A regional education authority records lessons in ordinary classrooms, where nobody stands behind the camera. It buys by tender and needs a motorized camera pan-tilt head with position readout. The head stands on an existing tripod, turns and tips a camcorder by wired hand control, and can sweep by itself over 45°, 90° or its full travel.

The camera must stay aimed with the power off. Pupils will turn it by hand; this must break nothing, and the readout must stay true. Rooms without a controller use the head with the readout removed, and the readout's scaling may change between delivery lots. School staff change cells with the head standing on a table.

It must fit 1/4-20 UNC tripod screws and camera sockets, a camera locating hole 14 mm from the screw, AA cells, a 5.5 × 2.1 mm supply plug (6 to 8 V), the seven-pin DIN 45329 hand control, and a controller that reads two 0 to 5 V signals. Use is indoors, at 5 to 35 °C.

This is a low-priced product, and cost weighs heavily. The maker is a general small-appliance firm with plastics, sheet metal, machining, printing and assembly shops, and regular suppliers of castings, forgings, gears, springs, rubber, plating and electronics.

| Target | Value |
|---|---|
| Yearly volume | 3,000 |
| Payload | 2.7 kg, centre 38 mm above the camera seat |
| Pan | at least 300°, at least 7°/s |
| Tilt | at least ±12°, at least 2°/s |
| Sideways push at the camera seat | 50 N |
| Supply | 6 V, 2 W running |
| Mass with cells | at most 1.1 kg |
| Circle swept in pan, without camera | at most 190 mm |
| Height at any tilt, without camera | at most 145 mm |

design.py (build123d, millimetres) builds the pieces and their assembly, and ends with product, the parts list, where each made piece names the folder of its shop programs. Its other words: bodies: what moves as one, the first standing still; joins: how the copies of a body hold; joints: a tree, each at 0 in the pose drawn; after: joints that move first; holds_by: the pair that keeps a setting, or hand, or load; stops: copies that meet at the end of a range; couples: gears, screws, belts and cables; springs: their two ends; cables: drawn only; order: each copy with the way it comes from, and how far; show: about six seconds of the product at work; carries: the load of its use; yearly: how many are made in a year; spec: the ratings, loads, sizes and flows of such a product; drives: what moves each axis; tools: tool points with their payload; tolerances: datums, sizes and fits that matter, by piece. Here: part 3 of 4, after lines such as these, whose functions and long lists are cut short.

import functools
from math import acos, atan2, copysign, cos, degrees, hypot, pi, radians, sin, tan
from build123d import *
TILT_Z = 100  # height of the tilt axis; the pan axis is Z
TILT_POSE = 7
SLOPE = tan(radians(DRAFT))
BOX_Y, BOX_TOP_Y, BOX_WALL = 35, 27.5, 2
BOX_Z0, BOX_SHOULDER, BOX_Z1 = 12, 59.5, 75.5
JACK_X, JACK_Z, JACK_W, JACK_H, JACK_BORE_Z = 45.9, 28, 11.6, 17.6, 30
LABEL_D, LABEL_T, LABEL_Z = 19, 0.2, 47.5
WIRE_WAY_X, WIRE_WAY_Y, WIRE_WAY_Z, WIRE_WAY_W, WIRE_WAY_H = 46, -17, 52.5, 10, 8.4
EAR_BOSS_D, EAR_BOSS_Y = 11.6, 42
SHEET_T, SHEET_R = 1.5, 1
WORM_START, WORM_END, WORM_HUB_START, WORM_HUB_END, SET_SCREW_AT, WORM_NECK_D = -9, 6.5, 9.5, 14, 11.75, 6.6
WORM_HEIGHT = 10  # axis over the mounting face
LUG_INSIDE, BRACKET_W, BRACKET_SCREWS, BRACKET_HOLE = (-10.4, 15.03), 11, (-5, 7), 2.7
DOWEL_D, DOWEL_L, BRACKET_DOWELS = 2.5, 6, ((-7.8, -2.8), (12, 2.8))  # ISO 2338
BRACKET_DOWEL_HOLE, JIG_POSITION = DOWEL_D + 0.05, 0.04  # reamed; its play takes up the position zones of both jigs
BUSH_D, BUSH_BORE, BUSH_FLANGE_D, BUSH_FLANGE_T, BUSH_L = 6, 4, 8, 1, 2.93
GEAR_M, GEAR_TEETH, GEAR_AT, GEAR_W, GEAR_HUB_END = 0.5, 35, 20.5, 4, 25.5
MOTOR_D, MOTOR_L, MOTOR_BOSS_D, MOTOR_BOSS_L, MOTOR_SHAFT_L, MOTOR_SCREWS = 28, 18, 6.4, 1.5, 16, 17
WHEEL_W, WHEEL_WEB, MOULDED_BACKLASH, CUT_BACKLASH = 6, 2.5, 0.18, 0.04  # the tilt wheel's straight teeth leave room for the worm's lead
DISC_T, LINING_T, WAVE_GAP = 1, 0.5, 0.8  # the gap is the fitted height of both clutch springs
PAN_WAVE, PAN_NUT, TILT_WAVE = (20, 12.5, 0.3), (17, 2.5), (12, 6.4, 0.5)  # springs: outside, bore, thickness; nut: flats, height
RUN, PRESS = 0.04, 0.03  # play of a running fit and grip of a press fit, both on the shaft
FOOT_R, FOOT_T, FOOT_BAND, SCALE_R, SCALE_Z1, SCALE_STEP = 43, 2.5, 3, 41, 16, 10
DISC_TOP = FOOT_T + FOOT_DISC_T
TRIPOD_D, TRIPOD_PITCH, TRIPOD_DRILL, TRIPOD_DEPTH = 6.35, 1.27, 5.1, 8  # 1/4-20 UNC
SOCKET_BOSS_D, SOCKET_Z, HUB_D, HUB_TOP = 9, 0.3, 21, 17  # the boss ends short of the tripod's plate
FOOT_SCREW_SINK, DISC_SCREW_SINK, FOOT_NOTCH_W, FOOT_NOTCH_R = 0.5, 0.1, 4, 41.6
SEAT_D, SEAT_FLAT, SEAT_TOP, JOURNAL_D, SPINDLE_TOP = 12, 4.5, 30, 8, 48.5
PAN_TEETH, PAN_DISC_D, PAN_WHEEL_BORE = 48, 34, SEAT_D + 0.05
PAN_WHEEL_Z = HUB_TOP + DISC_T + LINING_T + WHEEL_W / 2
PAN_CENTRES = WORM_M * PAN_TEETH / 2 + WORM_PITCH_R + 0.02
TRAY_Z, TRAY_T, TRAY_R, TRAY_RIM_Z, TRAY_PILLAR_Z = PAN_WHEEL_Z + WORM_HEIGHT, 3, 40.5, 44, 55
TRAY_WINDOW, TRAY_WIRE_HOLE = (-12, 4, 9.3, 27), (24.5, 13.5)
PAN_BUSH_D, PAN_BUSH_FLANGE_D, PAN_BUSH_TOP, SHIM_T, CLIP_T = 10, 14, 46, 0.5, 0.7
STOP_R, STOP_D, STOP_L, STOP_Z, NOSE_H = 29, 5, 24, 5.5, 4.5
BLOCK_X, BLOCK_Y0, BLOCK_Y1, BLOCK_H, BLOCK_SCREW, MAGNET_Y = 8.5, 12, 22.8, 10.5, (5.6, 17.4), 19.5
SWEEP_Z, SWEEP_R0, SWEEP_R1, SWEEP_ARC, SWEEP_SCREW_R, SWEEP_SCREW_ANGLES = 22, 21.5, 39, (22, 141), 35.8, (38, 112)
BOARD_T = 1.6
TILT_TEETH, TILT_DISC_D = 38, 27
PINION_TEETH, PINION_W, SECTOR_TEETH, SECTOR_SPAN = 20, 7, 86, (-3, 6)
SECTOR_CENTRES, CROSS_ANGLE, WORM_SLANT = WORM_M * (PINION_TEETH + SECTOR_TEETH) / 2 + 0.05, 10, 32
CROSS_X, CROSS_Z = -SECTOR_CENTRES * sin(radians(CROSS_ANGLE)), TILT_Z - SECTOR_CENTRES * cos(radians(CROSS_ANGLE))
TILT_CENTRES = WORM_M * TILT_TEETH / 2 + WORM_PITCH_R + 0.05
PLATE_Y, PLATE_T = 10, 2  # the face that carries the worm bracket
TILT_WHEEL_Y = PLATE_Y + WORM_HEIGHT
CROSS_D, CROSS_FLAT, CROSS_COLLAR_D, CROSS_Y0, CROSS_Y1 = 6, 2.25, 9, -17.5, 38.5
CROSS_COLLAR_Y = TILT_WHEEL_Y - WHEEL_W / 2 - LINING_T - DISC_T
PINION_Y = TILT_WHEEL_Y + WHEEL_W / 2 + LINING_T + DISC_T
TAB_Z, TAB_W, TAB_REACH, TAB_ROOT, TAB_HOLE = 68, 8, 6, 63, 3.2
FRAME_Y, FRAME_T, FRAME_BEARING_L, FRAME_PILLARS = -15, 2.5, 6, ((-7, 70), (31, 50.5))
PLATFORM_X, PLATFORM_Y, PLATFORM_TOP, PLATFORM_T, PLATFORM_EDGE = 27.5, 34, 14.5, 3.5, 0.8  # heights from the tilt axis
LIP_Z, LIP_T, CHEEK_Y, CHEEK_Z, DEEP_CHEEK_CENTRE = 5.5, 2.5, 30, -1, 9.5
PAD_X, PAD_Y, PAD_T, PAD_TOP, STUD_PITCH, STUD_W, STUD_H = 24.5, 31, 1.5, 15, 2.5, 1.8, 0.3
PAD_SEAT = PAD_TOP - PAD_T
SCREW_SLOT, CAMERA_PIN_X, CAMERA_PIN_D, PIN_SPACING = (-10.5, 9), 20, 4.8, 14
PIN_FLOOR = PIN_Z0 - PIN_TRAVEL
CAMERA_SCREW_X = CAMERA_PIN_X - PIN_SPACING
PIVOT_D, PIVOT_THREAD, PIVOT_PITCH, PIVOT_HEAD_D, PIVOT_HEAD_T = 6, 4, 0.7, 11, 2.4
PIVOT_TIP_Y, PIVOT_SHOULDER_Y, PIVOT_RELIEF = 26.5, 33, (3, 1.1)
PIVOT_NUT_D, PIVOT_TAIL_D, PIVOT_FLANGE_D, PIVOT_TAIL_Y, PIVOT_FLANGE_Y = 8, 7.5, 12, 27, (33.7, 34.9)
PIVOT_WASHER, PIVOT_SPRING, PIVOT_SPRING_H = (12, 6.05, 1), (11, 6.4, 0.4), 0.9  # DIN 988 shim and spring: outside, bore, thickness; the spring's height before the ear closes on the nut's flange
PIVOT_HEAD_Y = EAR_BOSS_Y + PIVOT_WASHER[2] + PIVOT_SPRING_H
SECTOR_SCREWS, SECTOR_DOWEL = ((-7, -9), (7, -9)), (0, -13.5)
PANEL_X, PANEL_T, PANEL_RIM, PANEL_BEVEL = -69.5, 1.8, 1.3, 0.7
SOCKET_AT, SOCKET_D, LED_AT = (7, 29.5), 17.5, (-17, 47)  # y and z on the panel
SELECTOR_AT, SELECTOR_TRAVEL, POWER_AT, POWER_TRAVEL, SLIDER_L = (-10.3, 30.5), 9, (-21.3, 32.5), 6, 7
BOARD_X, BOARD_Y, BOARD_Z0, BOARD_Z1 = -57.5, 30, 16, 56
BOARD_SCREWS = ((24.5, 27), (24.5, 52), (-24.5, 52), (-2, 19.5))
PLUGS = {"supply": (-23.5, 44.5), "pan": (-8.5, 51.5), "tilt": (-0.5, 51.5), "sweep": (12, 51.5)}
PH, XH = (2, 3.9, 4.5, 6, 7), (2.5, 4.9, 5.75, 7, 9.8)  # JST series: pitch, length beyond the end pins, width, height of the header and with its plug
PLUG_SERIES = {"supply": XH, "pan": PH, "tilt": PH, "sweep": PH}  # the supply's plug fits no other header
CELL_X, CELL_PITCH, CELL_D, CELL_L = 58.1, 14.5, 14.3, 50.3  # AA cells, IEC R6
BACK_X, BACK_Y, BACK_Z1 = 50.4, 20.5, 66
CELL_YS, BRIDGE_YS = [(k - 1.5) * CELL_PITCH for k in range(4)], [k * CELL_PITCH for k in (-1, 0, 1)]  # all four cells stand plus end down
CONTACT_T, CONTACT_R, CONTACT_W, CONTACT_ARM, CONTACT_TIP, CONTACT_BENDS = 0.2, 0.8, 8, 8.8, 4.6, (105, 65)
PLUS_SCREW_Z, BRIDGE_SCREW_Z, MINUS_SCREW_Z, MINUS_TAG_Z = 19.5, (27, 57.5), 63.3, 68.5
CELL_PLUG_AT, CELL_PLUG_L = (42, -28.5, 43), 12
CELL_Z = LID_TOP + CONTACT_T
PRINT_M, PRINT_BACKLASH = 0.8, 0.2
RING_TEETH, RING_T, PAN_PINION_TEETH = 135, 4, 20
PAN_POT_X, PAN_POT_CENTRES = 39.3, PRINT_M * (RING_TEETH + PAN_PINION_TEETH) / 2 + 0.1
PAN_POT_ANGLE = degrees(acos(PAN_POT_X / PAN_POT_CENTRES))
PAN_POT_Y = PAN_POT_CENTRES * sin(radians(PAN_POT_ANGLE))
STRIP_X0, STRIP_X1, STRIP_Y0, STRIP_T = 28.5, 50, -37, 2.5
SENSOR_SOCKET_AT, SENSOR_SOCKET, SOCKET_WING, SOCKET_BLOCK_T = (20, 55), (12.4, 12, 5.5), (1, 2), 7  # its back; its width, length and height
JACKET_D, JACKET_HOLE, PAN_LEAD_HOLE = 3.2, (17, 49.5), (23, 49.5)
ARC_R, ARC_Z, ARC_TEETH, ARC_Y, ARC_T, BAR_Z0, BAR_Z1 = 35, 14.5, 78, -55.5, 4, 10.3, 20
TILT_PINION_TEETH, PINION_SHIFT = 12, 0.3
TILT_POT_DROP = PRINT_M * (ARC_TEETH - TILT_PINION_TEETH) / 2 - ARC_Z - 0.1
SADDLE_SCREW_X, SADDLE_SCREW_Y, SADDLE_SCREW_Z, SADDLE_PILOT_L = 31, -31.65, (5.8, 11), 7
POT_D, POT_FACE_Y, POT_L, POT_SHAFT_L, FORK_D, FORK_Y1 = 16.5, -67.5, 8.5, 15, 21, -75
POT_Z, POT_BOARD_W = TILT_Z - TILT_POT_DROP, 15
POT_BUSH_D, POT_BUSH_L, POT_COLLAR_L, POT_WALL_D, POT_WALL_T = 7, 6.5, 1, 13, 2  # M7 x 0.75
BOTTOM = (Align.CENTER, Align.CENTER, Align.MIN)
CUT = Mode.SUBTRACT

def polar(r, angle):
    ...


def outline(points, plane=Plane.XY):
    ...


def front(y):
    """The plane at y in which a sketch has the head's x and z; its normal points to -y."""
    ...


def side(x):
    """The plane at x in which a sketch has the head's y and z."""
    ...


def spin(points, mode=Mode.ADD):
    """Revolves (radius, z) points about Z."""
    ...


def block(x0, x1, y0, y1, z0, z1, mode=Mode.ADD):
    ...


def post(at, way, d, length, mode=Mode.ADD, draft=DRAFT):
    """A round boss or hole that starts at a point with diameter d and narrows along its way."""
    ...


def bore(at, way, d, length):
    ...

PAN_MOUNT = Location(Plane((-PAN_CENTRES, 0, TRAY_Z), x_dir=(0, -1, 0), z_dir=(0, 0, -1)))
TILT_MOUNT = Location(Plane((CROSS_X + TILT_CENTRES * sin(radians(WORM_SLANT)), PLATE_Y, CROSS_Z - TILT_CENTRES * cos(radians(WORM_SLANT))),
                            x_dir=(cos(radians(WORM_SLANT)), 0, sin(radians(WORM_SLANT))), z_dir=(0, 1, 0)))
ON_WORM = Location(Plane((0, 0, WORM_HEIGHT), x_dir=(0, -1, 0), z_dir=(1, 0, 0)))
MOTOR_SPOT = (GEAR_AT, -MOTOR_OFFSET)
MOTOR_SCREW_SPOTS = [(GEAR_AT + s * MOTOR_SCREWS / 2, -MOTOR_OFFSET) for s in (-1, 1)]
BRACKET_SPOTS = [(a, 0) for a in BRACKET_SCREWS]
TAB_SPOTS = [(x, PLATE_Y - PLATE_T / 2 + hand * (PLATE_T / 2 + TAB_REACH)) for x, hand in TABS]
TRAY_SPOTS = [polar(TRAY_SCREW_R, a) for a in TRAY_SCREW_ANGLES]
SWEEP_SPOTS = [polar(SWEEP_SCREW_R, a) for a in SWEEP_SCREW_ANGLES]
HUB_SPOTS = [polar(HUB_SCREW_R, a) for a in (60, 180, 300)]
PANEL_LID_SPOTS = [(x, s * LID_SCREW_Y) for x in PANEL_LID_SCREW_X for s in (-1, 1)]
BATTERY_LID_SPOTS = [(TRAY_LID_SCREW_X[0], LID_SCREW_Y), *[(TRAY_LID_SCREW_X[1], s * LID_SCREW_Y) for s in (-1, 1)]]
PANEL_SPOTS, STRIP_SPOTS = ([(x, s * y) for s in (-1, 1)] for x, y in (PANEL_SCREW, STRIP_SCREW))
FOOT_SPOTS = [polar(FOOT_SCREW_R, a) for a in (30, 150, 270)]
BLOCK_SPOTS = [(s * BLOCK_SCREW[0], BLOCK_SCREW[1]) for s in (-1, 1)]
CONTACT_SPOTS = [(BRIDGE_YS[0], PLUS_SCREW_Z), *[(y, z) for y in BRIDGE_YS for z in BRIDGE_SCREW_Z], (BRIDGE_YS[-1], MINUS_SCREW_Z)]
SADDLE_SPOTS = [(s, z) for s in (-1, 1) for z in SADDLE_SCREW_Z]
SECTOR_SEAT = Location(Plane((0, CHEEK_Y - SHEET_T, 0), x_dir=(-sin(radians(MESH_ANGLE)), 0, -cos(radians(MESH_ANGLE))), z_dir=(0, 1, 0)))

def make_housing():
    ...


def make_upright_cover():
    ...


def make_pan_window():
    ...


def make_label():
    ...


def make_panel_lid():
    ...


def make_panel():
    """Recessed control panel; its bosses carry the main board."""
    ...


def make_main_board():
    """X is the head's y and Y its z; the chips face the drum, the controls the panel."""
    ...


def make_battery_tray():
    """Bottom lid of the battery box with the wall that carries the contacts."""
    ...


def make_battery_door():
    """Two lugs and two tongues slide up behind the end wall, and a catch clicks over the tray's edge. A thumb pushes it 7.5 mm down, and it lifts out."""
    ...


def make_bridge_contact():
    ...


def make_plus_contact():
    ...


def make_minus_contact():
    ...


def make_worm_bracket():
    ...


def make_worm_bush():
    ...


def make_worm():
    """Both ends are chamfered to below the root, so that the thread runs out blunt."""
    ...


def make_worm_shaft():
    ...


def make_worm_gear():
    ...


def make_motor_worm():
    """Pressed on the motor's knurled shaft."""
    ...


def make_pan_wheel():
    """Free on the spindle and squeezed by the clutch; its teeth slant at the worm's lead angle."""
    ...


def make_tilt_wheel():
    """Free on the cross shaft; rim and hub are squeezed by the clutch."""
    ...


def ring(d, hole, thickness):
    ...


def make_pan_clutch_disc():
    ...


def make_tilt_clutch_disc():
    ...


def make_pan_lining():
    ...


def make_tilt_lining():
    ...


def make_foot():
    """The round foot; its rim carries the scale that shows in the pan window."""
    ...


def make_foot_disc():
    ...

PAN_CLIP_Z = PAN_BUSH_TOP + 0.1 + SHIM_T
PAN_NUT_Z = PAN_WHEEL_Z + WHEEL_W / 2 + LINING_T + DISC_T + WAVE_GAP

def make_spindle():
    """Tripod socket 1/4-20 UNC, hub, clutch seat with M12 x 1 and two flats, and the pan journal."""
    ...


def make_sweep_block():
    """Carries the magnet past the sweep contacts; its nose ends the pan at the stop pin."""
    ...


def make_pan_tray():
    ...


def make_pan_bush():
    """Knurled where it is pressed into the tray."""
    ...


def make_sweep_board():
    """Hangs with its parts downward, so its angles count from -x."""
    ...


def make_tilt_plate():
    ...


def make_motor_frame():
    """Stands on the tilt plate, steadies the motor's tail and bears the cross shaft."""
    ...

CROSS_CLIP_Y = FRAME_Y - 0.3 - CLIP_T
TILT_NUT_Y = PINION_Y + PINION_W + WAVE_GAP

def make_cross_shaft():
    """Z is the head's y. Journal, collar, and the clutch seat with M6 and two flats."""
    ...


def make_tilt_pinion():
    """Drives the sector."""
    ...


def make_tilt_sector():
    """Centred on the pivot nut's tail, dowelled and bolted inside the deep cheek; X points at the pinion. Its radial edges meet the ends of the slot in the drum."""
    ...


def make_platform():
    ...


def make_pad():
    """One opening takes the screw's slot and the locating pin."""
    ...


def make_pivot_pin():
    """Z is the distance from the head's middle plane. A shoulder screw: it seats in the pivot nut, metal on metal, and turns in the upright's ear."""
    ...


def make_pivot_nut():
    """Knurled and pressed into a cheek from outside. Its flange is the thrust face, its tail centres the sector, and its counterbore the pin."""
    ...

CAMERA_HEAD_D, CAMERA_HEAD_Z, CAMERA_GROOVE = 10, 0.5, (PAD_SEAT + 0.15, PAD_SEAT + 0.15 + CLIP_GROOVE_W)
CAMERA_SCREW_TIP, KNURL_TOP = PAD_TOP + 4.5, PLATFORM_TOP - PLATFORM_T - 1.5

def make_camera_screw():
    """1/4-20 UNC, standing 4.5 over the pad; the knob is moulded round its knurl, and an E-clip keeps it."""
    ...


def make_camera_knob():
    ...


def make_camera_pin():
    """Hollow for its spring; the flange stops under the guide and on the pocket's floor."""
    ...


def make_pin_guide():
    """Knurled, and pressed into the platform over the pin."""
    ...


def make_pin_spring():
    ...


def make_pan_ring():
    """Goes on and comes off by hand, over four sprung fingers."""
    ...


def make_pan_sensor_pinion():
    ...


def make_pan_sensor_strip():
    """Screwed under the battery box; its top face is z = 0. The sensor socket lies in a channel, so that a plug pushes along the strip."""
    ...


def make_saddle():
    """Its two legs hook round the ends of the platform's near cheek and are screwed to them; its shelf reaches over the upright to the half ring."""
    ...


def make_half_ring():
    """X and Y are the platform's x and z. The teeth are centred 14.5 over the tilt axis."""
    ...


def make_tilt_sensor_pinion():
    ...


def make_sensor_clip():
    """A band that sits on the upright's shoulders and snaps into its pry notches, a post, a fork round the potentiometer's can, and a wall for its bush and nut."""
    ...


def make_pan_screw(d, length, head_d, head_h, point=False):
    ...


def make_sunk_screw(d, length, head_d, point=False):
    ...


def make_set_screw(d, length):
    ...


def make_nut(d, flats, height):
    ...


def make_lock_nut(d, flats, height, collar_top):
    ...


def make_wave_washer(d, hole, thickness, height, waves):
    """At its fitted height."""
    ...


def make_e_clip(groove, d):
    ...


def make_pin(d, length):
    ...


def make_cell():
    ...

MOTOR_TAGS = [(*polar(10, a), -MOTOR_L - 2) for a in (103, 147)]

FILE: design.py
def make_motor_case():
    with BuildPart() as part:
        r, boss = MOTOR_D / 2, MOTOR_BOSS_D / 2
        spin([(0, -MOTOR_L - MOTOR_BOSS_L), (boss, -MOTOR_L - MOTOR_BOSS_L), (boss, -MOTOR_L), (r, -MOTOR_L), (r, -0.8), (r - 0.8, 0), (boss, 0), (boss, MOTOR_BOSS_L), (1.04, MOTOR_BOSS_L), (1.04, -10), (0, -10)])
        for x, y, z in MOTOR_TAGS:
            block(x - 0.8, x + 0.8, y - 0.2, y + 0.2, z, -MOTOR_L)
        for s in (-1, 1):
            bore((s * MOTOR_SCREWS / 2, 0, 0), (0, 0, -1), 2, 4)
    return part.part


def make_motor_rotor():
    with BuildPart() as part:
        spin([(0, -9.95), (1, -9.95), (1, 6), (1.01, 6), (1.01, MOTOR_SHAFT_L - 0.3), (0.8, MOTOR_SHAFT_L), (0, MOTOR_SHAFT_L)])
    return part.part


JACK_TAGS = [(x, -2, -12) for x in (-2.8, 0, 2.8)]


def make_jack():
    """Socket for a 5.5 x 2.1 plug; Z points out of the wall."""
    with BuildPart() as part:
        drop = JACK_Z - JACK_BORE_Z
        block(-JACK_W / 2 + 0.1, JACK_W / 2 - 0.1, drop - JACK_H / 2 + 0.1, drop + JACK_H / 2 - 0.1, 0, 1.2)
        block(-3.9, 3.9, -5.9, 5.9, -10, 0)
        block(-4.3, 4.3, -5.9, 5.9, -1, 0)
        # sprung barbs catch behind the wall
        for s in (-1, 1):
            block(-2.5, 2.5, *sorted((s * 4.3, s * 5.9)), -8.5, -0.8, CUT)
            barb = [(s * 5.1, -8.5), (s * 5.9, -8.5), (s * 5.9, -4), (s * 6.55, -1.5), (s * 6.55, -1.1), (s * 5.1, -1.1)]
            extrude(outline(barb, Plane.YZ), 2, both=True)
        block(-JACK_W / 2 + 1, JACK_W / 2 - 1, drop - JACK_H / 2 + 1, drop + JACK_H / 2 - 1, 0.9, 1.2, CUT)
        bore((0, 0, 1.2), (0, 0, -1), 6.3, 10)
        post((0, 0, -9), (0, 0, 1), 2, 8.5, draft=0)
        bore((0, -6.4, 1.2), (0, 0, -1), 1.6, 0.7)
        for x, y, z in JACK_TAGS:
            block(x - 0.8, x + 0.8, y - 0.2, y + 0.2, z, -10)
    return part.part


DIN_PINS = [polar(3.5, a) for a in (180, 270, 0, 225, 315, 135, 45)]  # contacts 1 to 7 from the front, DIN 45329


def make_remote_socket():
    """Seven-pin DIN socket, 270 degrees, standing on the board with its key groove upward."""
    high = BOARD_X - PANEL_X + 1
    with BuildPart() as part:
        spin([(0, 0), (SOCKET_D / 2, 0), (SOCKET_D / 2, high - 0.5), (SOCKET_D / 2 - 0.5, high), (6.8, high), (6.8, 3), (5.9, 3), (5.9, high - 1), (0, high - 1)])
        for x, y in DIN_PINS:
            bore((x, y, high), (0, 0, -1), 1.5, 8)
        block(-1.2, 1.2, 4.7, 6.2, 3, high, CUT)
    return part.part


SWITCH_H = 9.5


def make_switch_case(travel):
    with BuildPart() as part:
        Box(7, travel + 10, SWITCH_H, align=BOTTOM)
        block(-1.55, 1.55, -travel / 2 - 1.5, travel / 2 + 1.5, SWITCH_H - 4, SWITCH_H, CUT)
        block(-2.55, 2.55, -travel / 2 - 3, travel / 2 + 3, SWITCH_H - 4.05, SWITCH_H - 1.95, CUT)
    return part.part


def make_switch_slider():
    top = BOARD_X - PANEL_X + 2.5
    with BuildPart() as part:
        block(-2.5, 2.5, -2.5, 2.5, SWITCH_H - 4, SWITCH_H - 2)
        block(-1.5, 1.5, -1.5, 1.5, SWITCH_H - 2, SWITCH_H + 0.1)
        block(-2, 2, -SLIDER_L / 2, SLIDER_L / 2, SWITCH_H + 0.1, top)
        for y in (-2, 0, 2):
            block(-2, 2, y - 0.3, y + 0.3, top - 0.4, top, CUT)
    return part.part


def make_led():
    with BuildPart() as part:
        spin([(0, 0), (2.9, 0), (2.9, 1), (2.5, 1), (2.5, 6.1), (0, 6.1)])
        with Locations((0, 0, 6.1)):
            Sphere(2.5)
        for x in (-1.27, 1.27):
            block(x - 0.25, x + 0.25, -0.25, 0.25, -4, 0)
    return part.part


def make_plug(ways, series):
    """A keyed wire-to-board plug in its header, JST PH or XH."""
    pitch, ends, wide, header, high = series
    long = pitch * (ways - 1) + ends
    with BuildPart() as part:
        Box(long, wide, header, align=BOTTOM)
        Box(long - 1.1, wide - 1.5, high, align=BOTTOM)
    return part.part


def make_cell_plug():
    """A keyed two-way plug in its receptacle, with leads at both ends."""
    with BuildPart() as part:
        Box(5.9, 4.5, CELL_PLUG_L - 4, align=BOTTOM)
        Box(4.8, 3.2, CELL_PLUG_L, align=BOTTOM)
    return part.part


def make_sensor_socket():
    """A keyed four-way receptacle: its leads enter at y = 0, and its mouth is open toward +Y."""
    (wide, long, high), (wing, wing_l), depth = SENSOR_SOCKET, SOCKET_WING, 7
    with BuildPart() as part:
        block(-wide / 2, wide / 2, 0, long, 0, high)
        block(-wide / 2 - wing, wide / 2 + wing, 0, wing_l, 0, high)
        block(0.8 - wide / 2, wide / 2 - 0.8, long - depth, long, 0.8, high - 0.8, CUT)
        block(-2.5, -1.5, long - depth, long, 0, 0.8, CUT)
        for k in range(4):
            post((2.5 * k - 3.75, long - depth, high / 2), (0, 1, 0), 0.7, depth - 1.5, draft=0)
    return part.part


POT_TAGS = [(x, -13.5) for x in (-5, 0, 5)]


def make_tilt_pot_can():
    """16 mm potentiometer; Z runs along the shaft from the mounting face."""
    with BuildPart() as part:
        r = POT_D / 2
        spin([(0, -POT_L), (r - 1, -POT_L), (r - 0.3, -POT_L + 0.3), (r, -POT_L + 1), (r, -1.2), (0, -1.2)])
        bore((-6.3, -0.6, -POT_L), (0, 0, 1), 2, 0.7)
        with BuildSketch(Plane.XY.offset(-1.2)):
            with PolarLocations(r - 0.5, 2, 30, 240):
                Rectangle(0.6, 2.4)
        extrude(amount=1.2)
        # the can's tabs are folded over its base
        with BuildSketch():
            with PolarLocations(r - 1.3, 2, 30, 240):
                Rectangle(2.2, 2.4)
        extrude(amount=0.4)
    return part.part


def make_tilt_pot_base():
    with BuildPart() as part:
        with BuildSketch():
            Circle(POT_D / 2)
            with Locations((0, -6.5)):
                Rectangle(POT_BOARD_W, 13)
            with PolarLocations(POT_D / 2, 2, 30, 240):
                Rectangle(1.7, 2.45, mode=CUT)
        extrude(amount=-1.2)
        spin([(3.03, 0), (5.5, 0), (5.5, POT_COLLAR_L), (POT_BUSH_D / 2, POT_COLLAR_L), (POT_BUSH_D / 2, POT_BUSH_L), (3.03, POT_BUSH_L)])
    return part.part


def make_tilt_pot_tag():
    with BuildPart() as part:
        block(-1.6, 1.6, 0.5, 4.6, -1.6, -1.2)
        block(-0.6, 0.6, -1, 0.5, -1.6, -1.2)
        post((0, 2.6, -1.6), (0, 0, -1), 2.4, 0.5, draft=45)
    return part.part


def make_tilt_pot_shaft():
    with BuildPart() as part:
        spin([(0, 0.05), (3, 0.05), (3, POT_SHAFT_L - 0.4), (2.6, POT_SHAFT_L), (0, POT_SHAFT_L)])
        with BuildSketch(Plane.XY.offset(POT_SHAFT_L)):
            with PolarLocations(3.05, 18):
                Rectangle(0.5, 0.5, rotation=45)
        extrude(amount=-6.5, mode=CUT)
    return part.part


PAN_POT_H, PAN_POT_BUSH = 30, 6
PAN_POT_TAGS = [(13.5, 0, -z) for z in (16, 21, 26)]


def make_pan_pot_case():
    """Ten-turn potentiometer; Z runs along the shaft from the mounting face."""
    with BuildPart() as part:
        spin([(0, -PAN_POT_H), (10, -PAN_POT_H), (11, 1 - PAN_POT_H), (11, 0), (4, 0), (4, PAN_POT_BUSH), (2.03, PAN_POT_BUSH), (2.03, -3), (3.1, -3), (3.1, -5), (0, -5)])
        for x, y, z in PAN_POT_TAGS:
            block(10.5, x, -1, 1, z - 0.2, z + 0.2)
    return part.part


def make_pan_pot_shaft():
    with BuildPart() as part:
        spin([(0, -4.95), (3, -4.95), (3, -3.05), (2, -3.05), (2, BOX_Z0 - 0.9), (1.7, BOX_Z0 - 0.6), (0, BOX_Z0 - 0.6)])
        block(1.5, 3, -3, 3, BOX_Z0 - RING_T - 0.5, BOX_Z0, CUT)
    return part.part


CAM_X0, CAM_X1, CAM_Y, CAM_TOP, LENS_Z, LENS_R = -37, 63, 26, 63.5, 47, 15


def make_camcorder():
    """The payload, on the platform's axes."""
    with BuildPart() as part:
        with BuildSketch(side(CAM_X0)) as end:
            with Locations((0, (PAD_TOP + CAM_TOP) / 2)):
                Rectangle(2 * CAM_Y, CAM_TOP - PAD_TOP)
            fillet(end.vertices().group_by(Axis.Y)[-1], 19)
            fillet(end.vertices().group_by(Axis.Y)[0], 2)
        extrude(amount=CAM_X1 - CAM_X0)
        with BuildSketch(Plane.XZ) as profile:
            with Locations(((CAM_X0 + CAM_X1) / 2, (PAD_TOP + CAM_TOP) / 2)):
                Rectangle(CAM_X1 - CAM_X0, CAM_TOP - PAD_TOP - 0.002)
            fillet(profile.vertices().group_by(Axis.Y)[-1], 10)
        extrude(amount=30, both=True, mode=Mode.INTERSECT)
        lens = [(-12, 0), (-12, LENS_R), (1, LENS_R), (1, LENS_R + 0.5), (7, LENS_R + 0.5), (8, LENS_R - 0.5), (8, LENS_R - 2.5), (4, LENS_R - 5), (4, 0)]
        revolve(outline([(CAM_X1 + x, LENS_Z + r) for x, r in lens], Plane.XZ), Axis((0, 0, LENS_Z), (1, 0, 0)))
        # the seam round the lens end, and the crease that crosses it
        with BuildSketch(side(47.5)):
            add(end.sketch_local)
            offset(amount=-0.4, mode=CUT)
            Rectangle(4 * CAM_Y, 2 * 50.5, mode=CUT)
        extrude(amount=0.5, mode=CUT)
        block(27, 56, -CAM_Y, 1.5 - CAM_Y, 50.4, 50.9, CUT)
        # battery, side panel and rear cover with their seams, and strap lug
        with BuildSketch(side(CAM_X0)):
            with Locations((0, 33)):
                RectangleRounded(34, 36, 2)
        extrude(amount=-15)
        panel = [(CAM_X0 + 1, 17), (59, 17), (57.5, 42.5), (55.5, 44.5), (-8, 44.5), (-8, 40), (-11, 38.5), (CAM_X0 + 1, 36.5)]
        rear_cover = [(CAM_X0 + 1, 37), (-11.3, 39), (-8.5, 40.3), (-8.5, 45.3), (-12, 46.5), (-18, 52), (CAM_X0 + 1, 52)]
        for plate in (panel, rear_cover):
            with BuildSketch(front(-CAM_Y)):
                add(outline(plate))
                offset(amount=0.5)
            extrude(amount=-1.5, mode=CUT)
        for plate in (panel, rear_cover):
            extrude(outline(plate, front(-CAM_Y - 0.5)), 4, dir=(0, 1, 0))
        with BuildSketch(front(-CAM_Y + 3)):
            with Locations((CAM_X1 + 0.5, 22.5)):
                RectangleRounded(8, 13, 2)
            with Locations((CAM_X1 + 1.3, 22.5)):
                RectangleRounded(2.6, 9.5, 1, mode=CUT)
        extrude(amount=2.5)
        # finger recess, button, screw head, vents, latch and feet
        block(-29, -26, -CAM_Y - 1, -CAM_Y + 1, 26, 35.5, CUT)
        extrude(outline([(-39, 41), (-31.5, 41), (-30, 49.5), (-39, 49.5)], front(-CAM_Y + 5)), 6.3, dir=(0, -1, 0), taper=3)
        bore((48, -CAM_Y - 0.5, 42), (0, 1, 0), 3.4, 0.8)
        add(facing((48, -CAM_Y + 0.6, 42), (0, -1, 0)) * make_pan_screw(1.4, 2, 2.6, 1.1))
        for z in (35.5, 37, 38.5):
            block(54.3, 56.3, -CAM_Y - 1, -CAM_Y + 0.5, z, z + 0.8, CUT)
        for z in (31, 34.5):
            block(58.5, 61, -CAM_Y - 0.8, -CAM_Y + 1, z, z + 2.8)
        for x in (46.5, 54.5):
            post((x, -20, PAD_TOP + 0.2), (0, 0, -1), 3.2, 1.5, draft=25)
        # accessory holders over the battery and on top
        extrude(outline([(-52, 54), (-49, 50.5), (-36, 50.5), (-38, 68), (-51, 68)], front(-12)), 12, dir=(0, 1, 0))
        add(facing((-44, -12, 57.5), (0, -1, 0)) * make_pan_screw(2.5, 3, 5, 1.5))
        block(-19.5, -11, -12, -4, CAM_TOP - 2, CAM_TOP + 9)
        bore((CAMERA_SCREW_X, 0, PAD_TOP), (0, 0, 1), TRIPOD_D + 0.15, 6)
        bore((CAMERA_PIN_X, 0, PAD_TOP), (0, 0, 1), 5, 5)
    return part.part


# ================================================================ assembly
def facing(at, z_dir, x_dir=None):
    return Location(Plane(at, x_dir=x_dir, z_dir=z_dir))

def along_y(x, y, z, angle=0):
    """Z along +y; X turned by angle about +y from straight down."""
    return facing((x, y, z), (0, 1, 0), (-sin(radians(angle)), 0, -cos(radians(angle))))


def from_below(spots, z):
    return [Pos(x, y, z) * Rot(180, 0, 0) for x, y in spots]


def on_board(spot, chips=False):
    return facing((BOARD_X + BOARD_T, *spot), (1, 0, 0), (0, 1, 0)) if chips else facing((BOARD_X, *spot), (-1, 0, 0), (0, -1, 0))


def cross(y):
    """On the cross shaft, with a gap of the pinion toward the sector."""
    return along_y(CROSS_X, y, CROSS_Z, CROSS_ANGLE + 180 / PINION_TEETH)


MOUNTS = (PAN_MOUNT, TILT_MOUNT)
MOTORS = [mount * Pos(*MOTOR_SPOT, -wall) for mount, wall in zip(MOUNTS, (TRAY_T, PLATE_T))]
PLATFORM = Pos(0, 0, TILT_Z) * Rot(0, TILT_POSE, 0)
JACK = facing((JACK_X, -BOX_Y + 1.2, JACK_BORE_Z), (0, -1, 0), (1, 0, 0))
TILT_POT = facing((0, POT_FACE_Y, POT_Z), (0, 1, 0), (-1, 0, 0))
PAN_POT = facing((PAN_POT_X, PAN_POT_Y, BOX_Z0), (0, 0, -1), (-1, 0, 0))
TILT_SENSOR_RATIO = 1 + TILT_POT_DROP / (PRINT_M * TILT_PINION_TEETH / 2)
SIDES = [facing((0, 0, TILT_Z), (0, s, 0), (1, 0, 0)) for s in (1, -1)]

if __name__ == "__main__":
    tapping_29, tapping_22, tapping_22_short = make_pan_screw(2.9, 9.5, 5.5, 2.4, True), make_pan_screw(2.2, 6.5, 4.2, 1.8, True), make_pan_screw(2.2, 4.5, 4.2, 1.8, True)
    sunk_22, cell, e_clip_4 = make_sunk_screw(2.2, 9.5, 3.8, True), make_cell(), make_e_clip(4, 9)
    bracket, bush, worm, worm_shaft, worm_gear, motor_worm = make_worm_bracket(), make_worm_bush(), make_worm(), make_worm_shaft(), make_worm_gear(), make_motor_worm()
    motor_case, motor_rotor, cover, pivot, bridge, slider = make_motor_case(), make_motor_rotor(), make_upright_cover(), make_pivot_pin(), make_bridge_contact(), make_switch_slider()
    pan_disc, pan_lining, tilt_disc, tilt_lining = make_pan_clutch_disc(), make_pan_lining(), make_tilt_clutch_disc(), make_tilt_lining()
    dowel, pivot_nut, pivot_spring = make_pin(DOWEL_D, DOWEL_L), make_pivot_nut(), make_wave_washer(*PIVOT_SPRING, PIVOT_SPRING_H, 2)
    on_wall = lambda y: facing((BACK_X, y, 0), (1, 0, 0), (0, 1, 0))
    pan_pinion_place = facing((PAN_POT_X, PAN_POT_Y, RING_T + 0.4), (0, 0, -1), (*polar(1, PAN_POT_ANGLE + 180 / PAN_PINION_TEETH), 0))
    assembly = Compound(children=[
        Location() * make_foot(),  # Foot-1
        Pos(0, 0, FOOT_T) * make_foot_disc(),  # Foot disc-1
        Location() * make_spindle(),  # Spindle-1
        *[p * make_sunk_screw(2, 6, 4.5) for p in from_below(HUB_SPOTS, FOOT_T + DISC_SCREW_SINK)],  # Hub screw
        *[p * make_sunk_screw(2, 4, 4.5) for p in from_below(FOOT_SPOTS, FOOT_SCREW_SINK)],  # Foot screw
        Pos(0, 0, DISC_TOP) * make_sweep_block(),  # Sweep block-1
        Pos(0, MAGNET_Y, DISC_TOP + BLOCK_H - 2) * make_pin(4, 2),  # Magnet-1
        *[p * sunk_22 for p in from_below(BLOCK_SPOTS, FOOT_T + DISC_SCREW_SINK)],  # Block screw
        *[Pos(0, 0, z) * pan_disc for z in (HUB_TOP, PAN_NUT_Z - WAVE_GAP - DISC_T)],  # Pan clutch disc
        *[Pos(0, 0, z) * pan_lining for z in (HUB_TOP + DISC_T, PAN_WHEEL_Z + WHEEL_W / 2)],  # Pan lining
        PAN_MOUNT * Pos(0, -PAN_CENTRES, WORM_HEIGHT) * Rot(0, 0, 90) * make_pan_wheel(),  # Pan wheel-1
        Pos(0, 0, PAN_NUT_Z - WAVE_GAP) * make_wave_washer(*PAN_WAVE, WAVE_GAP, 3),  # Pan clutch spring-1
        Pos(0, 0, PAN_NUT_Z) * make_nut(SEAT_D, *PAN_NUT),  # Pan clutch nut-1
        *[Pos(0, 0, z) * ring(14, 8.05, SHIM_T) for z in (SEAT_TOP, PAN_CLIP_Z - SHIM_T)],  # Shim
        Pos(0, 0, PAN_CLIP_Z) * Rot(0, 0, 180) * make_e_clip(6, 12),  # Spindle clip-1
        Rot(0, 0, PAN_POT_ANGLE) * make_pan_ring(),  # Pan ring-1
        Location() * make_housing(),  # Housing-1
        *[Rot(0, 0, a) * cover for a in (0, 180)],  # Upright cover
        Location() * make_pan_window(),  # Pan window-1
        facing((JACK_X, -BOX_Y + (LABEL_Z - BOX_Z0) * SLOPE, LABEL_Z), (0, -1, SLOPE), (1, 0, 0)) * make_label(),  # Label-1
        Location() * make_pan_tray(),  # Pan tray-1
        Pos(0, 0, TRAY_Z) * make_pan_bush(),  # Pan bush-1
        Pos(0, -STOP_R, STOP_Z) * make_pin(STOP_D, STOP_L),  # Stop pin-1
        *[p * tapping_29 for p in from_below(TRAY_SPOTS, TRAY_PILLAR_Z - 2.2)],  # Tray screw
        Pos(0, 0, SWEEP_Z) * Rot(0, 180, 0) * make_sweep_board(),  # Sweep board-1
        *[p * tapping_22 for p in from_below(SWEEP_SPOTS, SWEEP_Z - BOARD_T)],  # Sweep board screw
        *[m * bracket for m in MOUNTS],  # Worm bracket
        *[m * Pos(*s, -wall) * dowel for m, wall in zip(MOUNTS, (TRAY_T, PLATE_T)) for s in BRACKET_DOWELS],  # Bracket dowel
        *[m * ON_WORM * Pos(0, 0, a) * Rot(flip, 0, 0) * bush for m in MOUNTS for a, flip in zip(LUG_INSIDE, (180, 0))],  # Worm bush
        *[PAN_MOUNT * Pos(*s, SHEET_T) * tapping_22 for s in BRACKET_SPOTS],  # Pan bracket screw
        *[TILT_MOUNT * Pos(*s, SHEET_T) * make_pan_screw(2, 4, 4, 1.6) for s in BRACKET_SPOTS],  # Tilt bracket screw
        *[m * ON_WORM * worm for m in MOUNTS],  # Worm
        *[m * ON_WORM * worm_shaft for m in MOUNTS],  # Worm shaft
        *[m * Pos(SET_SCREW_AT, 0, WORM_HEIGHT + (BUSH_BORE - RUN) / 2 + 3) * make_set_screw(2.5, 3) for m in MOUNTS],  # Set screw
        *[m * ON_WORM * worm_gear for m in MOUNTS],  # Worm gear
        *[m * ON_WORM * Pos(0, 0, GEAR_HUB_END) * make_nut(3, 5.5, 2.4) for m in MOUNTS],  # Gear nut
        *[p * motor_case for p in MOTORS],  # Motor
        *[p * motor_rotor for p in MOTORS],  # Motor rotor
        *[m * Pos(*MOTOR_SPOT, WORM_HEIGHT) * Rot(0, 0, 90) * motor_worm for m in MOUNTS],  # Motor worm
        *[m * Pos(*s) * make_pan_screw(2, 5, 4, 1.6) for m in MOUNTS for s in MOTOR_SCREW_SPOTS],  # Motor screw
        Location() * make_tilt_plate(),  # Tilt plate-1
        *[p * tapping_29 for p in from_below(TAB_SPOTS, TAB_Z - PLATE_T)],  # Plate screw
        Location() * make_motor_frame(),  # Motor frame-1
        *[facing((x, PLATE_Y, z), (0, 1, 0)) * tapping_29 for x, z in FRAME_PILLARS],  # Frame screw
        cross(0) * make_cross_shaft(),  # Cross shaft-1
        *[cross(y) * tilt_disc for y in (CROSS_COLLAR_Y, PINION_Y - DISC_T)],  # Tilt clutch disc
        *[cross(y) * tilt_lining for y in (CROSS_COLLAR_Y + DISC_T, TILT_WHEEL_Y + WHEEL_W / 2)],  # Tilt lining
        TILT_MOUNT * Pos(0, -TILT_CENTRES, WORM_HEIGHT) * Rot(0, 0, 90) * make_tilt_wheel(),  # Tilt wheel-1
        cross(PINION_Y) * make_tilt_pinion(),  # Tilt pinion-1
        cross(PINION_Y + PINION_W) * ring(*TILT_WAVE),  # Tilt clutch spring-1
        cross(TILT_NUT_Y) * make_nut(CROSS_D, 10, 5.2),  # Tilt clutch nut-1
        along_y(CROSS_X, CROSS_CLIP_Y, CROSS_Z, -90) * e_clip_4,  # Cross shaft clip-1
        PLATFORM * make_platform(),  # Platform-1
        PLATFORM * SECTOR_SEAT * make_tilt_sector(),  # Tilt sector-1
        PLATFORM * along_y(SECTOR_DOWEL[0], CHEEK_Y - SHEET_T - 1, SECTOR_DOWEL[1]) * dowel,  # Sector dowel-1
        *[PLATFORM * facing((x, PLATFORM_Y - 0.34, z), (0, 1, 0)) * make_sunk_screw(3, 10, 6.72) for x, z in SECTOR_SCREWS],  # Sector screw
        *[PLATFORM * facing((x, CHEEK_Y - SHEET_T, z), (0, -1, 0)) * make_lock_nut(3, 5.5, 2.4, 4) for x, z in SECTOR_SCREWS],  # Sector nut
        *[p * pivot for p in SIDES],  # Pivot pin
        *[p * Pos(0, 0, PIVOT_HEAD_Y - PIVOT_SPRING_H) * pivot_spring for p in SIDES],  # Pivot spring
        *[p * Pos(0, 0, EAR_BOSS_Y) * ring(*PIVOT_WASHER) for p in SIDES],  # Pivot washer
        *[p * pivot_nut for p in SIDES],  # Pivot nut
        PLATFORM * Pos(0, 0, PAD_SEAT) * make_pad(),  # Pad-1
        PLATFORM * Pos(CAMERA_PIN_X, 0, 0) * make_camera_pin(),  # Camera pin-1
        PLATFORM * Pos(CAMERA_PIN_X, 0, 0) * make_pin_guide(),  # Pin guide-1
        PLATFORM * Pos(CAMERA_PIN_X, 0, PIN_FLOOR) * make_pin_spring(),  # Pin spring-1
        PLATFORM * Pos(CAMERA_SCREW_X, 0, 0) * make_camera_screw(),  # Camera screw-1
        PLATFORM * Pos(CAMERA_SCREW_X, 0, 0) * make_camera_knob(),  # Camera knob-1
        PLATFORM * Pos(CAMERA_SCREW_X, 0, CAMERA_GROOVE[0] + 0.05) * e_clip_4,  # Camera screw clip-1
        Location() * make_panel(),  # Panel-1
        Location() * make_panel_lid(),  # Panel lid-1
        *[p * sunk_22 for p in from_below(PANEL_SPOTS + PANEL_LID_SPOTS + BATTERY_LID_SPOTS, BOX_Z0)],  # Lid screw
        facing((BOARD_X, 0, 0), (1, 0, 0), (0, 1, 0)) * make_main_board(),  # Main board-1
        *[on_board(s, True) * tapping_22 for s in BOARD_SCREWS],  # Board screw
        on_board(SOCKET_AT) * make_remote_socket(),  # Remote socket-1
        on_board(LED_AT) * Pos(0, 0, 4) * make_led(),  # Lamp-1
        on_board(SELECTOR_AT) * make_switch_case(SELECTOR_TRAVEL),  # Sweep selector-1
        on_board(SELECTOR_AT) * Pos(0, SELECTOR_TRAVEL / 2, 0) * slider,  # Selector slider-1
        on_board(POWER_AT) * make_switch_case(POWER_TRAVEL),  # Power switch-1
        on_board(POWER_AT) * Pos(0, POWER_TRAVEL / 2, 0) * slider,  # Power slider-1
        on_board(PLUGS["supply"], True) * make_plug(2, XH),  # Supply plug-1
        *[on_board(PLUGS[name], True) * make_plug(2, PH) for name in ("pan", "tilt")],  # Two-way plug
        on_board(PLUGS["sweep"], True) * make_plug(5, PH),  # Five-way plug-1
        Location() * make_battery_tray(),  # Battery tray-1
        *[on_wall(y) * bridge for y in BRIDGE_YS],  # Bridge contact
        on_wall(BRIDGE_YS[0]) * make_plus_contact(),  # Plus contact-1
        on_wall(BRIDGE_YS[-1]) * make_minus_contact(),  # Minus contact-1
        *[facing((BACK_X + CONTACT_T, y, z), (1, 0, 0)) * tapping_22_short for y, z in CONTACT_SPOTS],  # Contact screw
        *[p * cell for p in from_below([(CELL_X, y) for y in CELL_YS], CELL_Z + CELL_L)],  # Cell
        Location() * make_battery_door(),  # Battery door-1
        JACK * make_jack(),  # Supply jack-1
        Pos(*CELL_PLUG_AT) * make_cell_plug(),  # Cell plug-1
        Pos(0, 0, BOX_Z0) * make_pan_sensor_strip(),  # Pan sensor strip-1
        *[p * sunk_22 for p in from_below(STRIP_SPOTS, BOX_Z0 - STRIP_T)],  # Strip screw
        PAN_POT * make_pan_pot_case(),  # Pan sensor-1
        pan_pinion_place * Pos(0, 0, RING_T + 0.4 - BOX_Z0) * make_pan_pot_shaft(),  # Pan sensor shaft-1
        PAN_POT * Pos(0, 0, STRIP_T) * make_nut(8, 11, 2),  # Pan sensor nut-1
        pan_pinion_place * make_pan_sensor_pinion(),  # Pan sensor pinion-1
        Pos(*SENSOR_SOCKET_AT, BOX_Z0 - SOCKET_BLOCK_T) * make_sensor_socket(),  # Sensor socket-1
        PLATFORM * make_saddle(),  # Saddle-1
        *[PLATFORM * facing((s * SADDLE_SCREW_X, SADDLE_SCREW_Y, z), (s, 0, 0)) * sunk_22 for s, z in SADDLE_SPOTS],  # Saddle screw
        PLATFORM * Location(front(ARC_Y)) * make_half_ring(),  # Half ring-1
        Location() * make_sensor_clip(),  # Sensor clip-1
        TILT_POT * make_tilt_pot_can(),  # Tilt sensor-1
        TILT_POT * make_tilt_pot_base(),  # Tilt sensor base-1
        *[TILT_POT * Pos(x, y, 0) * make_tilt_pot_tag() for x, y in POT_TAGS],  # Tilt sensor tag
        TILT_POT * make_tilt_pot_shaft(),  # Tilt sensor shaft-1
        TILT_POT * Pos(0, 0, POT_COLLAR_L + POT_WALL_T) * make_nut(POT_BUSH_D, 10, 2),  # Tilt sensor nut-1
        along_y(0, ARC_Y - ARC_T - 0.5, POT_Z, TILT_POSE * TILT_SENSOR_RATIO + 180 / TILT_PINION_TEETH) * make_tilt_sensor_pinion(),  # Tilt sensor pinion-1
        PLATFORM * make_camcorder(),  # Camcorder-1
    ])


# ================================================================ product
GREY, BLACK, WHITE = "#4a4d4f plastic", "black plastic", "#f1efe8 plastic"
STEEL, BRASS, BRONZE, TURNED_STEEL, SPRING_STEEL, ACETAL = "steel DC01", "brass C360", "phosphor bronze", "free-cutting steel 11SMnPb30", "spring steel", "acetal (POM)"
MOTOR, CAMCORDER = "brushed DC motor, 28 mm can, 6 V 1 W, 2300 rpm, knurled 2 mm shaft", "camcorder"
TILT_POT_NAME, PAN_POT_NAME = "16 mm panel potentiometer 10 k 0.2 W, 300 degrees, knurled 6 mm shaft", "ten-turn wirewound potentiometer 10 k 2 W, short 4 mm shaft with a flat"
SELECTOR, POWER_SWITCH = "slide switch, 4 positions, 12 V 0.3 A", "slide switch, 3 positions, 12 V 1 A"
PAN_RATIO, SECTOR_RATIO = GEAR_TEETH * PAN_TEETH, SECTOR_TEETH / PINION_TEETH
TILT_RATIO = GEAR_TEETH * TILT_TEETH * SECTOR_RATIO
PAN_SLIP, TILT_SLIP = 0.6, 1.2  # N m at the joint, set by the clutch nuts
UP, DOWN, NEAR, FAR, LEFT, RIGHT = (0, 0, 1), (0, 0, -1), (0, -1, 0), (0, 1, 0), (-1, 0, 0), (1, 0, 0)


def made(folder, material, finish, **more):
    return {"folder": folder, "material": material, "finish": finish, **more}


def bought(name, finish, material, grams, **more):
    return {"bought": name, "finish": finish, "material": material, "grams": grams, **more}


def thread(male, d, pitch, start, end):
    return {"male": male, "d": d, "pitch": pitch, "from": list(start), "to": list(end)}


def point(place, *at):
    return [round(v, 3) for v in (place * Pos(*at)).position]


def way(place, *along):
    return [round(v, 5) for v in (place * Pos(*along)).position - place.position]


def copies(name, *numbers):
    return [f"{name}-{n}" for n in numbers or (1,)]


def put(names, side=None, travel=30, **more):
    return {"put": [names] if isinstance(names, str) else names, **({"from": list(side), "travel": travel} if side else {}), **more}


def hinge(name, on, at, axis, **more):
    return {"name": name, "type": "hinge", "on": on, "moves": name, "at": list(at), "axis": list(axis), **more}


def drive_steps(n, screws):
    """Both axes go together the same way; two dowels and the motor's pilot set both meshes. Worm and gear close on one bush; the set screw fixes their end play."""
    mount = MOUNTS[n - 1]
    along, back, off, behind = way(mount, 1, 0, 0), way(mount, -1, 0, 0), way(mount, 0, 0, 1), way(mount, 0, 0, -1)
    return [{"group": f"bracket {n}", "steps": [put(f"Worm bracket-{n}"), put(f"Worm bush-{2 * n - 1}", along, 6), put(f"Worm bush-{2 * n}", back, 6)]},
            put(copies("Bracket dowel", 2 * n - 1, 2 * n), off), put(f"@bracket {n}", off), put(copies(screws, 1, 2), off), put(f"Worm-{n}", off), put(f"Worm shaft-{n}", along, 60),
            {"group": f"motor {n}", "steps": [put([f"Motor-{n}", f"Motor rotor-{n}"]), put(f"Motor worm-{n}", off)]},
            put(f"@motor {n}", behind, 45), put(copies("Motor screw", 2 * n - 1, 2 * n), off), put(f"Worm gear-{n}", path=[way(mount, 12, 0, 0), way(mount, 0, 0, 30)]), put(f"Gear nut-{n}", along),
            put(f"Set screw-{n}", off)]


def dowel_holes(mount, depth, d):
    """The drawing's note for a piece that carries or takes the bracket's dowels."""
    holes = [point(mount, x - copysign(d / 2, x), y, depth) for x, y in BRACKET_DOWELS]
    return {"datums": [point(mount, 0, 0, 0), *holes[::-1]], "features": [{"at": at, "size": "H7", "position": JIG_POSITION} for at in holes]}


def pivot_steps(n, outside, inside):
    return [{"group": f"pivot {n}", "steps": [put(f"Pivot pin-{n}"), put(f"Pivot spring-{n}", inside), put(f"Pivot washer-{n}", inside)]}, put(f"@pivot {n}", outside), put(f"Upright cover-{n}", outside)]


def wire(colour, start, leave, middle, end, arrive, d=1.1, body="pan"):
    return {"d": d, "finish": f"{colour} plastic", "through": [[body, list(start), list(leave)], *[[body, list(p)] for p in middle], [body, list(end), list(arrive)]]}


def plug_pin(name, k, ways=2):
    pitch, *_, high = PLUG_SERIES[name]
    return point(on_board(PLUGS[name], True), pitch * (k - (ways - 1) / 2), 0, high)


def wire_way(column, row, end=-1):
    """Two points through the window in the drum's wall."""
    y, z = WIRE_WAY_Y + 2 * column, WIRE_WAY_Z + 2 * row
    return [(end * 34, y, z), (end * 41.5, y, z)]


def service_loop(layer, y):
    """Slack over the main board, so that the panel comes out of its box with the leads plugged in."""
    z = 61 + 1.1 * layer
    return [(-46, -16, z - 2), (-54, -18, z), (-66, -13, z), (-65, y + 2, z), (-53, y + 2, z), (-46, y, z - 3)]


SWEEP_PADS = [polar(r, 29) for r in (24, 26.5, 29, 31.5, 34)]
SENSOR_PINS = [(SENSOR_SOCKET_AT[0] + 2.5 * k - 3.75, SENSOR_SOCKET_AT[1], BOX_Z0 - SOCKET_BLOCK_T + SENSOR_SOCKET[2] / 2) for k in range(4)]  # tilt, 5 V, ground, pan
CELL_PLUG_ENDS = [[(CELL_PLUG_AT[0] + x, CELL_PLUG_AT[1], CELL_PLUG_AT[2] + z) for x in (-1, 1)] for z in (0, CELL_PLUG_L)]
SENSOR_TAGS = [point(TILT_POT, x, y - 1, -1.4) for x, y in reversed(POT_TAGS)]
SENSOR_Y = SENSOR_TAGS[0][1]
JACK_PLUS, JACK_MINUS, JACK_SWITCH = (point(JACK, x, y + 0.2, z + 0.8) for x, y, z in JACK_TAGS)


def all_cables():
    cables = []
    for k, colour in enumerate(("orange", "red")):
        # supply: jack, through both windows, to the main board
        start = (JACK_PLUS, JACK_MINUS)[k]
        cables.append(wire(("red", "black")[k], start, UP, [(start[0] + 1, -22, 42), (45.5, -20 + 2 * k, 50 + k), *wire_way(k - 1.5, 0, 1)[::-1], (15, -23 + 2 * k, 59), (-15, -24 + 2 * k, 60),
                                                            *wire_way(k - 1.5, 0), (-47, -19 + 2 * k, 58), (-54, -21 + k, 66), (-66, -22.5, 63 + 1.2 * k),
                                                            (-56, -25.5 + 1.5 * k, 60.5), (-43.5, -25 + 2 * k, 54)], plug_pin("supply", k), LEFT))
        # motors
        tag = point(MOTORS[0], *MOTOR_TAGS[k])
        cables.append(wire(("yellow", "brown")[k], tag, LEFT, [*wire_way(k + 0.5, -1.5), *service_loop(k, plug_pin("pan", k)[1])], plug_pin("pan", k), LEFT))
        tag = point(MOTORS[1], *MOTOR_TAGS[k])
        cables.append(wire(colour, tag, NEAR, [(tag[0] - 5, -20 + k, 55), (-10, -20.5 + 1.5 * k, 57), (-25, -17 + 2 * k, 56), *wire_way(k + 0.5, -0.5), *service_loop(2 + k, plug_pin("tilt", k)[1])],
                           plug_pin("tilt", k), LEFT))
    # cells to their plug, which comes out of the box with the tray, and on to the jack
    (plus_low, minus_low), (plus_high, minus_high) = CELL_PLUG_ENDS
    cables += [wire("red", (BACK_X, CELL_YS[0] - 1, PLUS_SCREW_Z - 1), LEFT, [(47, -21.6, 20.5), (43.5, -19.8, 25), (41.3, -20.5, 36), (39, -23.8, 49), (38, -25.5, 57), (39.7, -27.5, 60)], plus_high, DOWN),
               wire("black", (BACK_X, BRIDGE_YS[-1], MINUS_TAG_Z - 1), LEFT, [(49.1, 11, 67.7), (49.1, -7, 67.7), (47.5, -13.5, 67.4), (43.5, -18, 63), (42.5, -22, 60.5), (43, -27, 60)], minus_high, DOWN),
               wire("red", plus_low, DOWN, [(41, -25, 39), (41, -22.3, 34)], point(JACK, JACK_TAGS[0][0] - 0.8, JACK_TAGS[0][1], JACK_TAGS[0][2] + 0.8), (0.4, 0, -0.9)),
               wire("black", minus_low, DOWN, [(45.5, -25.5, 39), (48.3, -22.8, 35)], JACK_SWITCH, DOWN)]
    # sweep contacts
    for k, colour in enumerate(("blue", "green", "white", "purple", "grey")):
        dx, dy = polar(1.4, 72 * k)
        x, y = TRAY_WIRE_HOLE[0] + dx, TRAY_WIRE_HOLE[1] + dy
        cables.append(wire(colour, (*SWEEP_PADS[k], SWEEP_Z), UP, [(x, y, 31), (x, y, 35), (x, 7 + dy / 2, 41.5 + dy / 2), (x - 2, -8, 43 + dy / 2), (14 + dx, -24 + dy, 48), (0, -28 + k, 62), (-22, -23 + k, 62),
                                                                   *wire_way(0.8 * k - 1.6, 1.5), *service_loop(4 + k, plug_pin("sweep", k, 5)[1])], plug_pin("sweep", k, 5), LEFT, 0.9))
    # tilt sensor: black sleeves, three leads, and their white jacket round the back to the sensor socket
    y, jacket = SENSOR_Y, (-34, SENSOR_Y, 86.5)
    cables += [wire("black", SENSOR_TAGS[0], DOWN, [(-5, y - 1, 67)], (-7.3, y - 2, 60.6), (-0.6, 0, -0.8), 2.3),
               wire("#d8262c", (-7.3, y - 2, 60.6), (-0.6, 0, -0.8), [(-20, y - 2, 53.7), (-32.5, y - 2, 62.5), (-36.2, y - 1.5, 78)], (-34.6, y - 0.7, 86.6), (0.35, 0, 0.94), 2),
               wire("black", SENSOR_TAGS[1], DOWN, [(-1, y + 0.5, 67.5)], (-6.5, y + 0.5, 61.5), (-0.85, 0, -0.5), 2.3),
               wire("#169a45", (-6.5, y + 0.5, 61.5), (-0.85, 0, -0.5), [(-18.3, y + 0.5, 59.9), (-31, y + 0.5, 72.4)], (-33.4, y, 86.3), (0.2, 0, 0.98), 2),
               wire("black", SENSOR_TAGS[2], DOWN, [(3.1, y + 1.5, 67), (-6, y + 2.8, 59), (-17.2, y + 2.8, 56.2), (-30, y + 2.8, 66), (-34.5, y + 2, 79)], (-34, y + 0.8, 86.5), (0.3, 0, 0.95), 2),
               wire("#e8e4da", jacket, (0.25, 0.2, 0.95), [(-34.5, -58, 95), (-38, -42, 91), (-42, -22, 84), (-48, 0, 78.5), (-45, 24, 79), (-37, 45, 68), (-22, 56, 48), (-2, 55, 39), (13, 51.5, 30)], (*JACKET_HOLE, BOX_Z0 - 2), DOWN, JACKET_D)]
    for k, colour in enumerate(("green", "red", "black")):
        cables.append(wire(colour, (JACKET_HOLE[0] + k - 1, JACKET_HOLE[1], BOX_Z0 - 2), DOWN, [], SENSOR_PINS[k], FAR, 0.8))
    # pan sensor
    for k, (colour, pin) in enumerate((("red", 1), ("green", 3), ("black", 2))):
        tag = point(PAN_POT, *PAN_POT_TAGS[k])
        x, y = PAN_LEAD_HOLE[0] + 0.7 * (1 - k), PAN_LEAD_HOLE[1] + 0.5 * (-1) ** k
        cables.append(wire(colour, tag, LEFT, [(21.5 - 1.2 * k, y, 23 + 3 * k), (x, y, BOX_Z0 + 2), (x, y, BOX_Z0 - 2)], SENSOR_PINS[pin], FAR, 0.8))
    lead = [point(PLATFORM, *p) for p in ((-23, -56, 15.6), (-25, -45, 20), (-37, -40, 27.5), (-52, -40, 33), (-68, -30, 38), (-67, -10, 36), (CAM_X0 - 15, -4, 33))]
    cables.append(wire("#252b33", lead[0], way(PLATFORM, 0, 1, 0), lead[1:-1], lead[-1], way(PLATFORM, 1, 0, 0), 2.8, "tilt"))
    return cables


SUNK_22 = bought("countersunk tapping screw ISO 7050 2.2 x 9.5", "zinc steel", "steel", 0.2, threads=[thread(True, 2.2, -0.8, (0, 0, -0.8), (0, 0, -9.5))])
MESH_WAY = (sin(radians(CROSS_ANGLE)), 0, cos(radians(CROSS_ANGLE)))
PLATFORM_UP, SLIDE_ENDS = way(PLATFORM, 0, 0, 1), [x - CAMERA_SCREW_X for x in SCREW_SLOT]

product = {
    "name": "Motorized camera pan-tilt head",
    "yearly": 3000,
    "pieces": {
        "Housing": made("housing", "ABS", GREY),
        "Upright cover": made("upright_cover", "ABS", GREY),
        "Pan window": made("pan_window", "acrylic", "clear"),
        "Label": made("label", "PET", "#c9bfc4 plastic"),
        "Panel": made("panel", "ABS", BLACK),
        "Panel lid": made("panel_lid", "ABS", GREY),
        "Battery tray": made("battery_tray", "ABS", GREY),
        "Battery door": made("battery_door", "ABS", GREY),
        "Bridge contact": made("bridge_contact", SPRING_STEEL, "nickel", flexible=True),
        "Plus contact": made("plus_contact", SPRING_STEEL, "nickel"),
        "Minus contact": made("minus_contact", SPRING_STEEL, "nickel", flexible=True),
        "Main board": made("main_board", "FR4", "green"),
        "Sweep board": made("sweep_board", "FR4", "#a5642a plastic"),
        "Foot": made("foot", "ABS", "#3c3e40 plastic"),

        "Foot disc": made("foot_disc", STEEL, "nickel"),
        "Spindle": made("spindle", TURNED_STEEL, "nickel", threads=[thread(False, TRIPOD_D, TRIPOD_PITCH, (0, 0, SOCKET_Z), (0, 0, TRIPOD_DEPTH))]),
        "Sweep block": made("sweep_block", "PA6-GF30", BLACK),
        "Pan tray": made("pan_tray", "PBT-GF30", BLACK),
        "Pan bush": made("pan_bush", BRASS, "brass"),
        "Pan wheel": made("pan_wheel", BRONZE, "bronze"),
        "Pan clutch disc": made("pan_clutch_disc", STEEL, "zinc steel"),
        "Pan lining": made("pan_lining", "phenolic laminate", "#d98a3d plastic"),
        "Worm bracket": made("worm_bracket", STEEL, "zinc steel"),
        "Worm bush": made("worm_bush", BRASS, "brass"),
        "Worm": made("worm", BRASS, "brass"),
        "Worm shaft": made("worm_shaft", TURNED_STEEL, "steel"),
        "Worm gear": made("worm_gear", ACETAL, BLACK),
        "Motor worm": made("motor_worm", BRASS, "brass"),
        "Tilt plate": made("tilt_plate", STEEL, "zinc steel"),
        "Motor frame": made("motor_frame", ACETAL, BLACK),
        "Cross shaft": made("cross_shaft", BRASS, "brass"),
        "Tilt wheel": made("tilt_wheel", ACETAL, BLACK),
        "Tilt clutch disc": made("tilt_clutch_disc", STEEL, "zinc steel"),
        "Tilt lining": made("tilt_lining", "phenolic laminate", "#d98a3d plastic"),
        "Tilt pinion": made("tilt_pinion", BRASS, "brass"),
        "Tilt sector": made("tilt_sector", STEEL, "zinc steel"),
        "Platform": made("platform", "PA6-GF30", "#404245 plastic"),
        "Pivot pin": made("pivot_pin", BRASS, "brass", threads=[thread(True, PIVOT_THREAD, PIVOT_PITCH, (0, 0, PIVOT_TIP_Y), (0, 0, PIVOT_SHOULDER_Y - PIVOT_RELIEF[1]))]),
        "Pivot nut": made("pivot_nut", BRASS, "brass", threads=[thread(False, PIVOT_THREAD, PIVOT_PITCH, (0, 0, PIVOT_TAIL_Y), (0, 0, PIVOT_SHOULDER_Y))]),
        "Pad": made("pad", "rubber", "#38393a rubber"),
        "Camera pin": made("camera_pin", TURNED_STEEL, "nickel"),
        "Pin guide": made("pin_guide", BRASS, "brass"),
        "Pin spring": made("pin_spring", SPRING_STEEL, "steel"),
        "Camera screw": made("camera_screw", TURNED_STEEL, "nickel", threads=[thread(True, TRIPOD_D, TRIPOD_PITCH, (0, 0, CAMERA_SCREW_TIP), (0, 0, PAD_TOP - 0.5))]),
        "Camera knob": made("camera_knob", "ABS", BLACK),
        "Pan ring": made("pan_ring", "PLA", WHITE),
        "Pan sensor strip": made("pan_sensor_strip", "PLA", WHITE),
        "Pan sensor pinion": made("pan_sensor_pinion", "PLA", WHITE),
        "Saddle": made("saddle", "PLA", WHITE),
        "Half ring": made("half_ring", "PLA", WHITE),
        "Sensor clip": made("sensor_clip", "PLA", WHITE),
        "Tilt sensor pinion": made("tilt_sensor_pinion", "PLA", WHITE),
        "Motor": bought(MOTOR, "zinc steel", "steel", 43, threads=[thread(False, 2, 0.4, (s * MOTOR_SCREWS / 2, 0, 0), (s * MOTOR_SCREWS / 2, 0, -4)) for s in (-1, 1)]),
        "Motor rotor": bought(MOTOR, "steel", "steel", 0.7),
        "Cell": {"bought": "CELL AA", "grams": 23.5},
        "Lamp": {"bought": "LED 5", "finish": "#39d353 plastic"},
        "Magnet": {"bought": "MAGNET 4x2"},
        "Supply jack": bought("snap-in switched DC jack 5.5 x 2.1, 12 V 2 A", BLACK, "PA6", 2),
        "Remote socket": bought("DIN 45329 socket, 7 pins on 270 degrees, upright for boards, 1 A", BLACK, "PA6", 6),
        "Sweep selector": bought(SELECTOR, "zinc steel", "steel", 2),
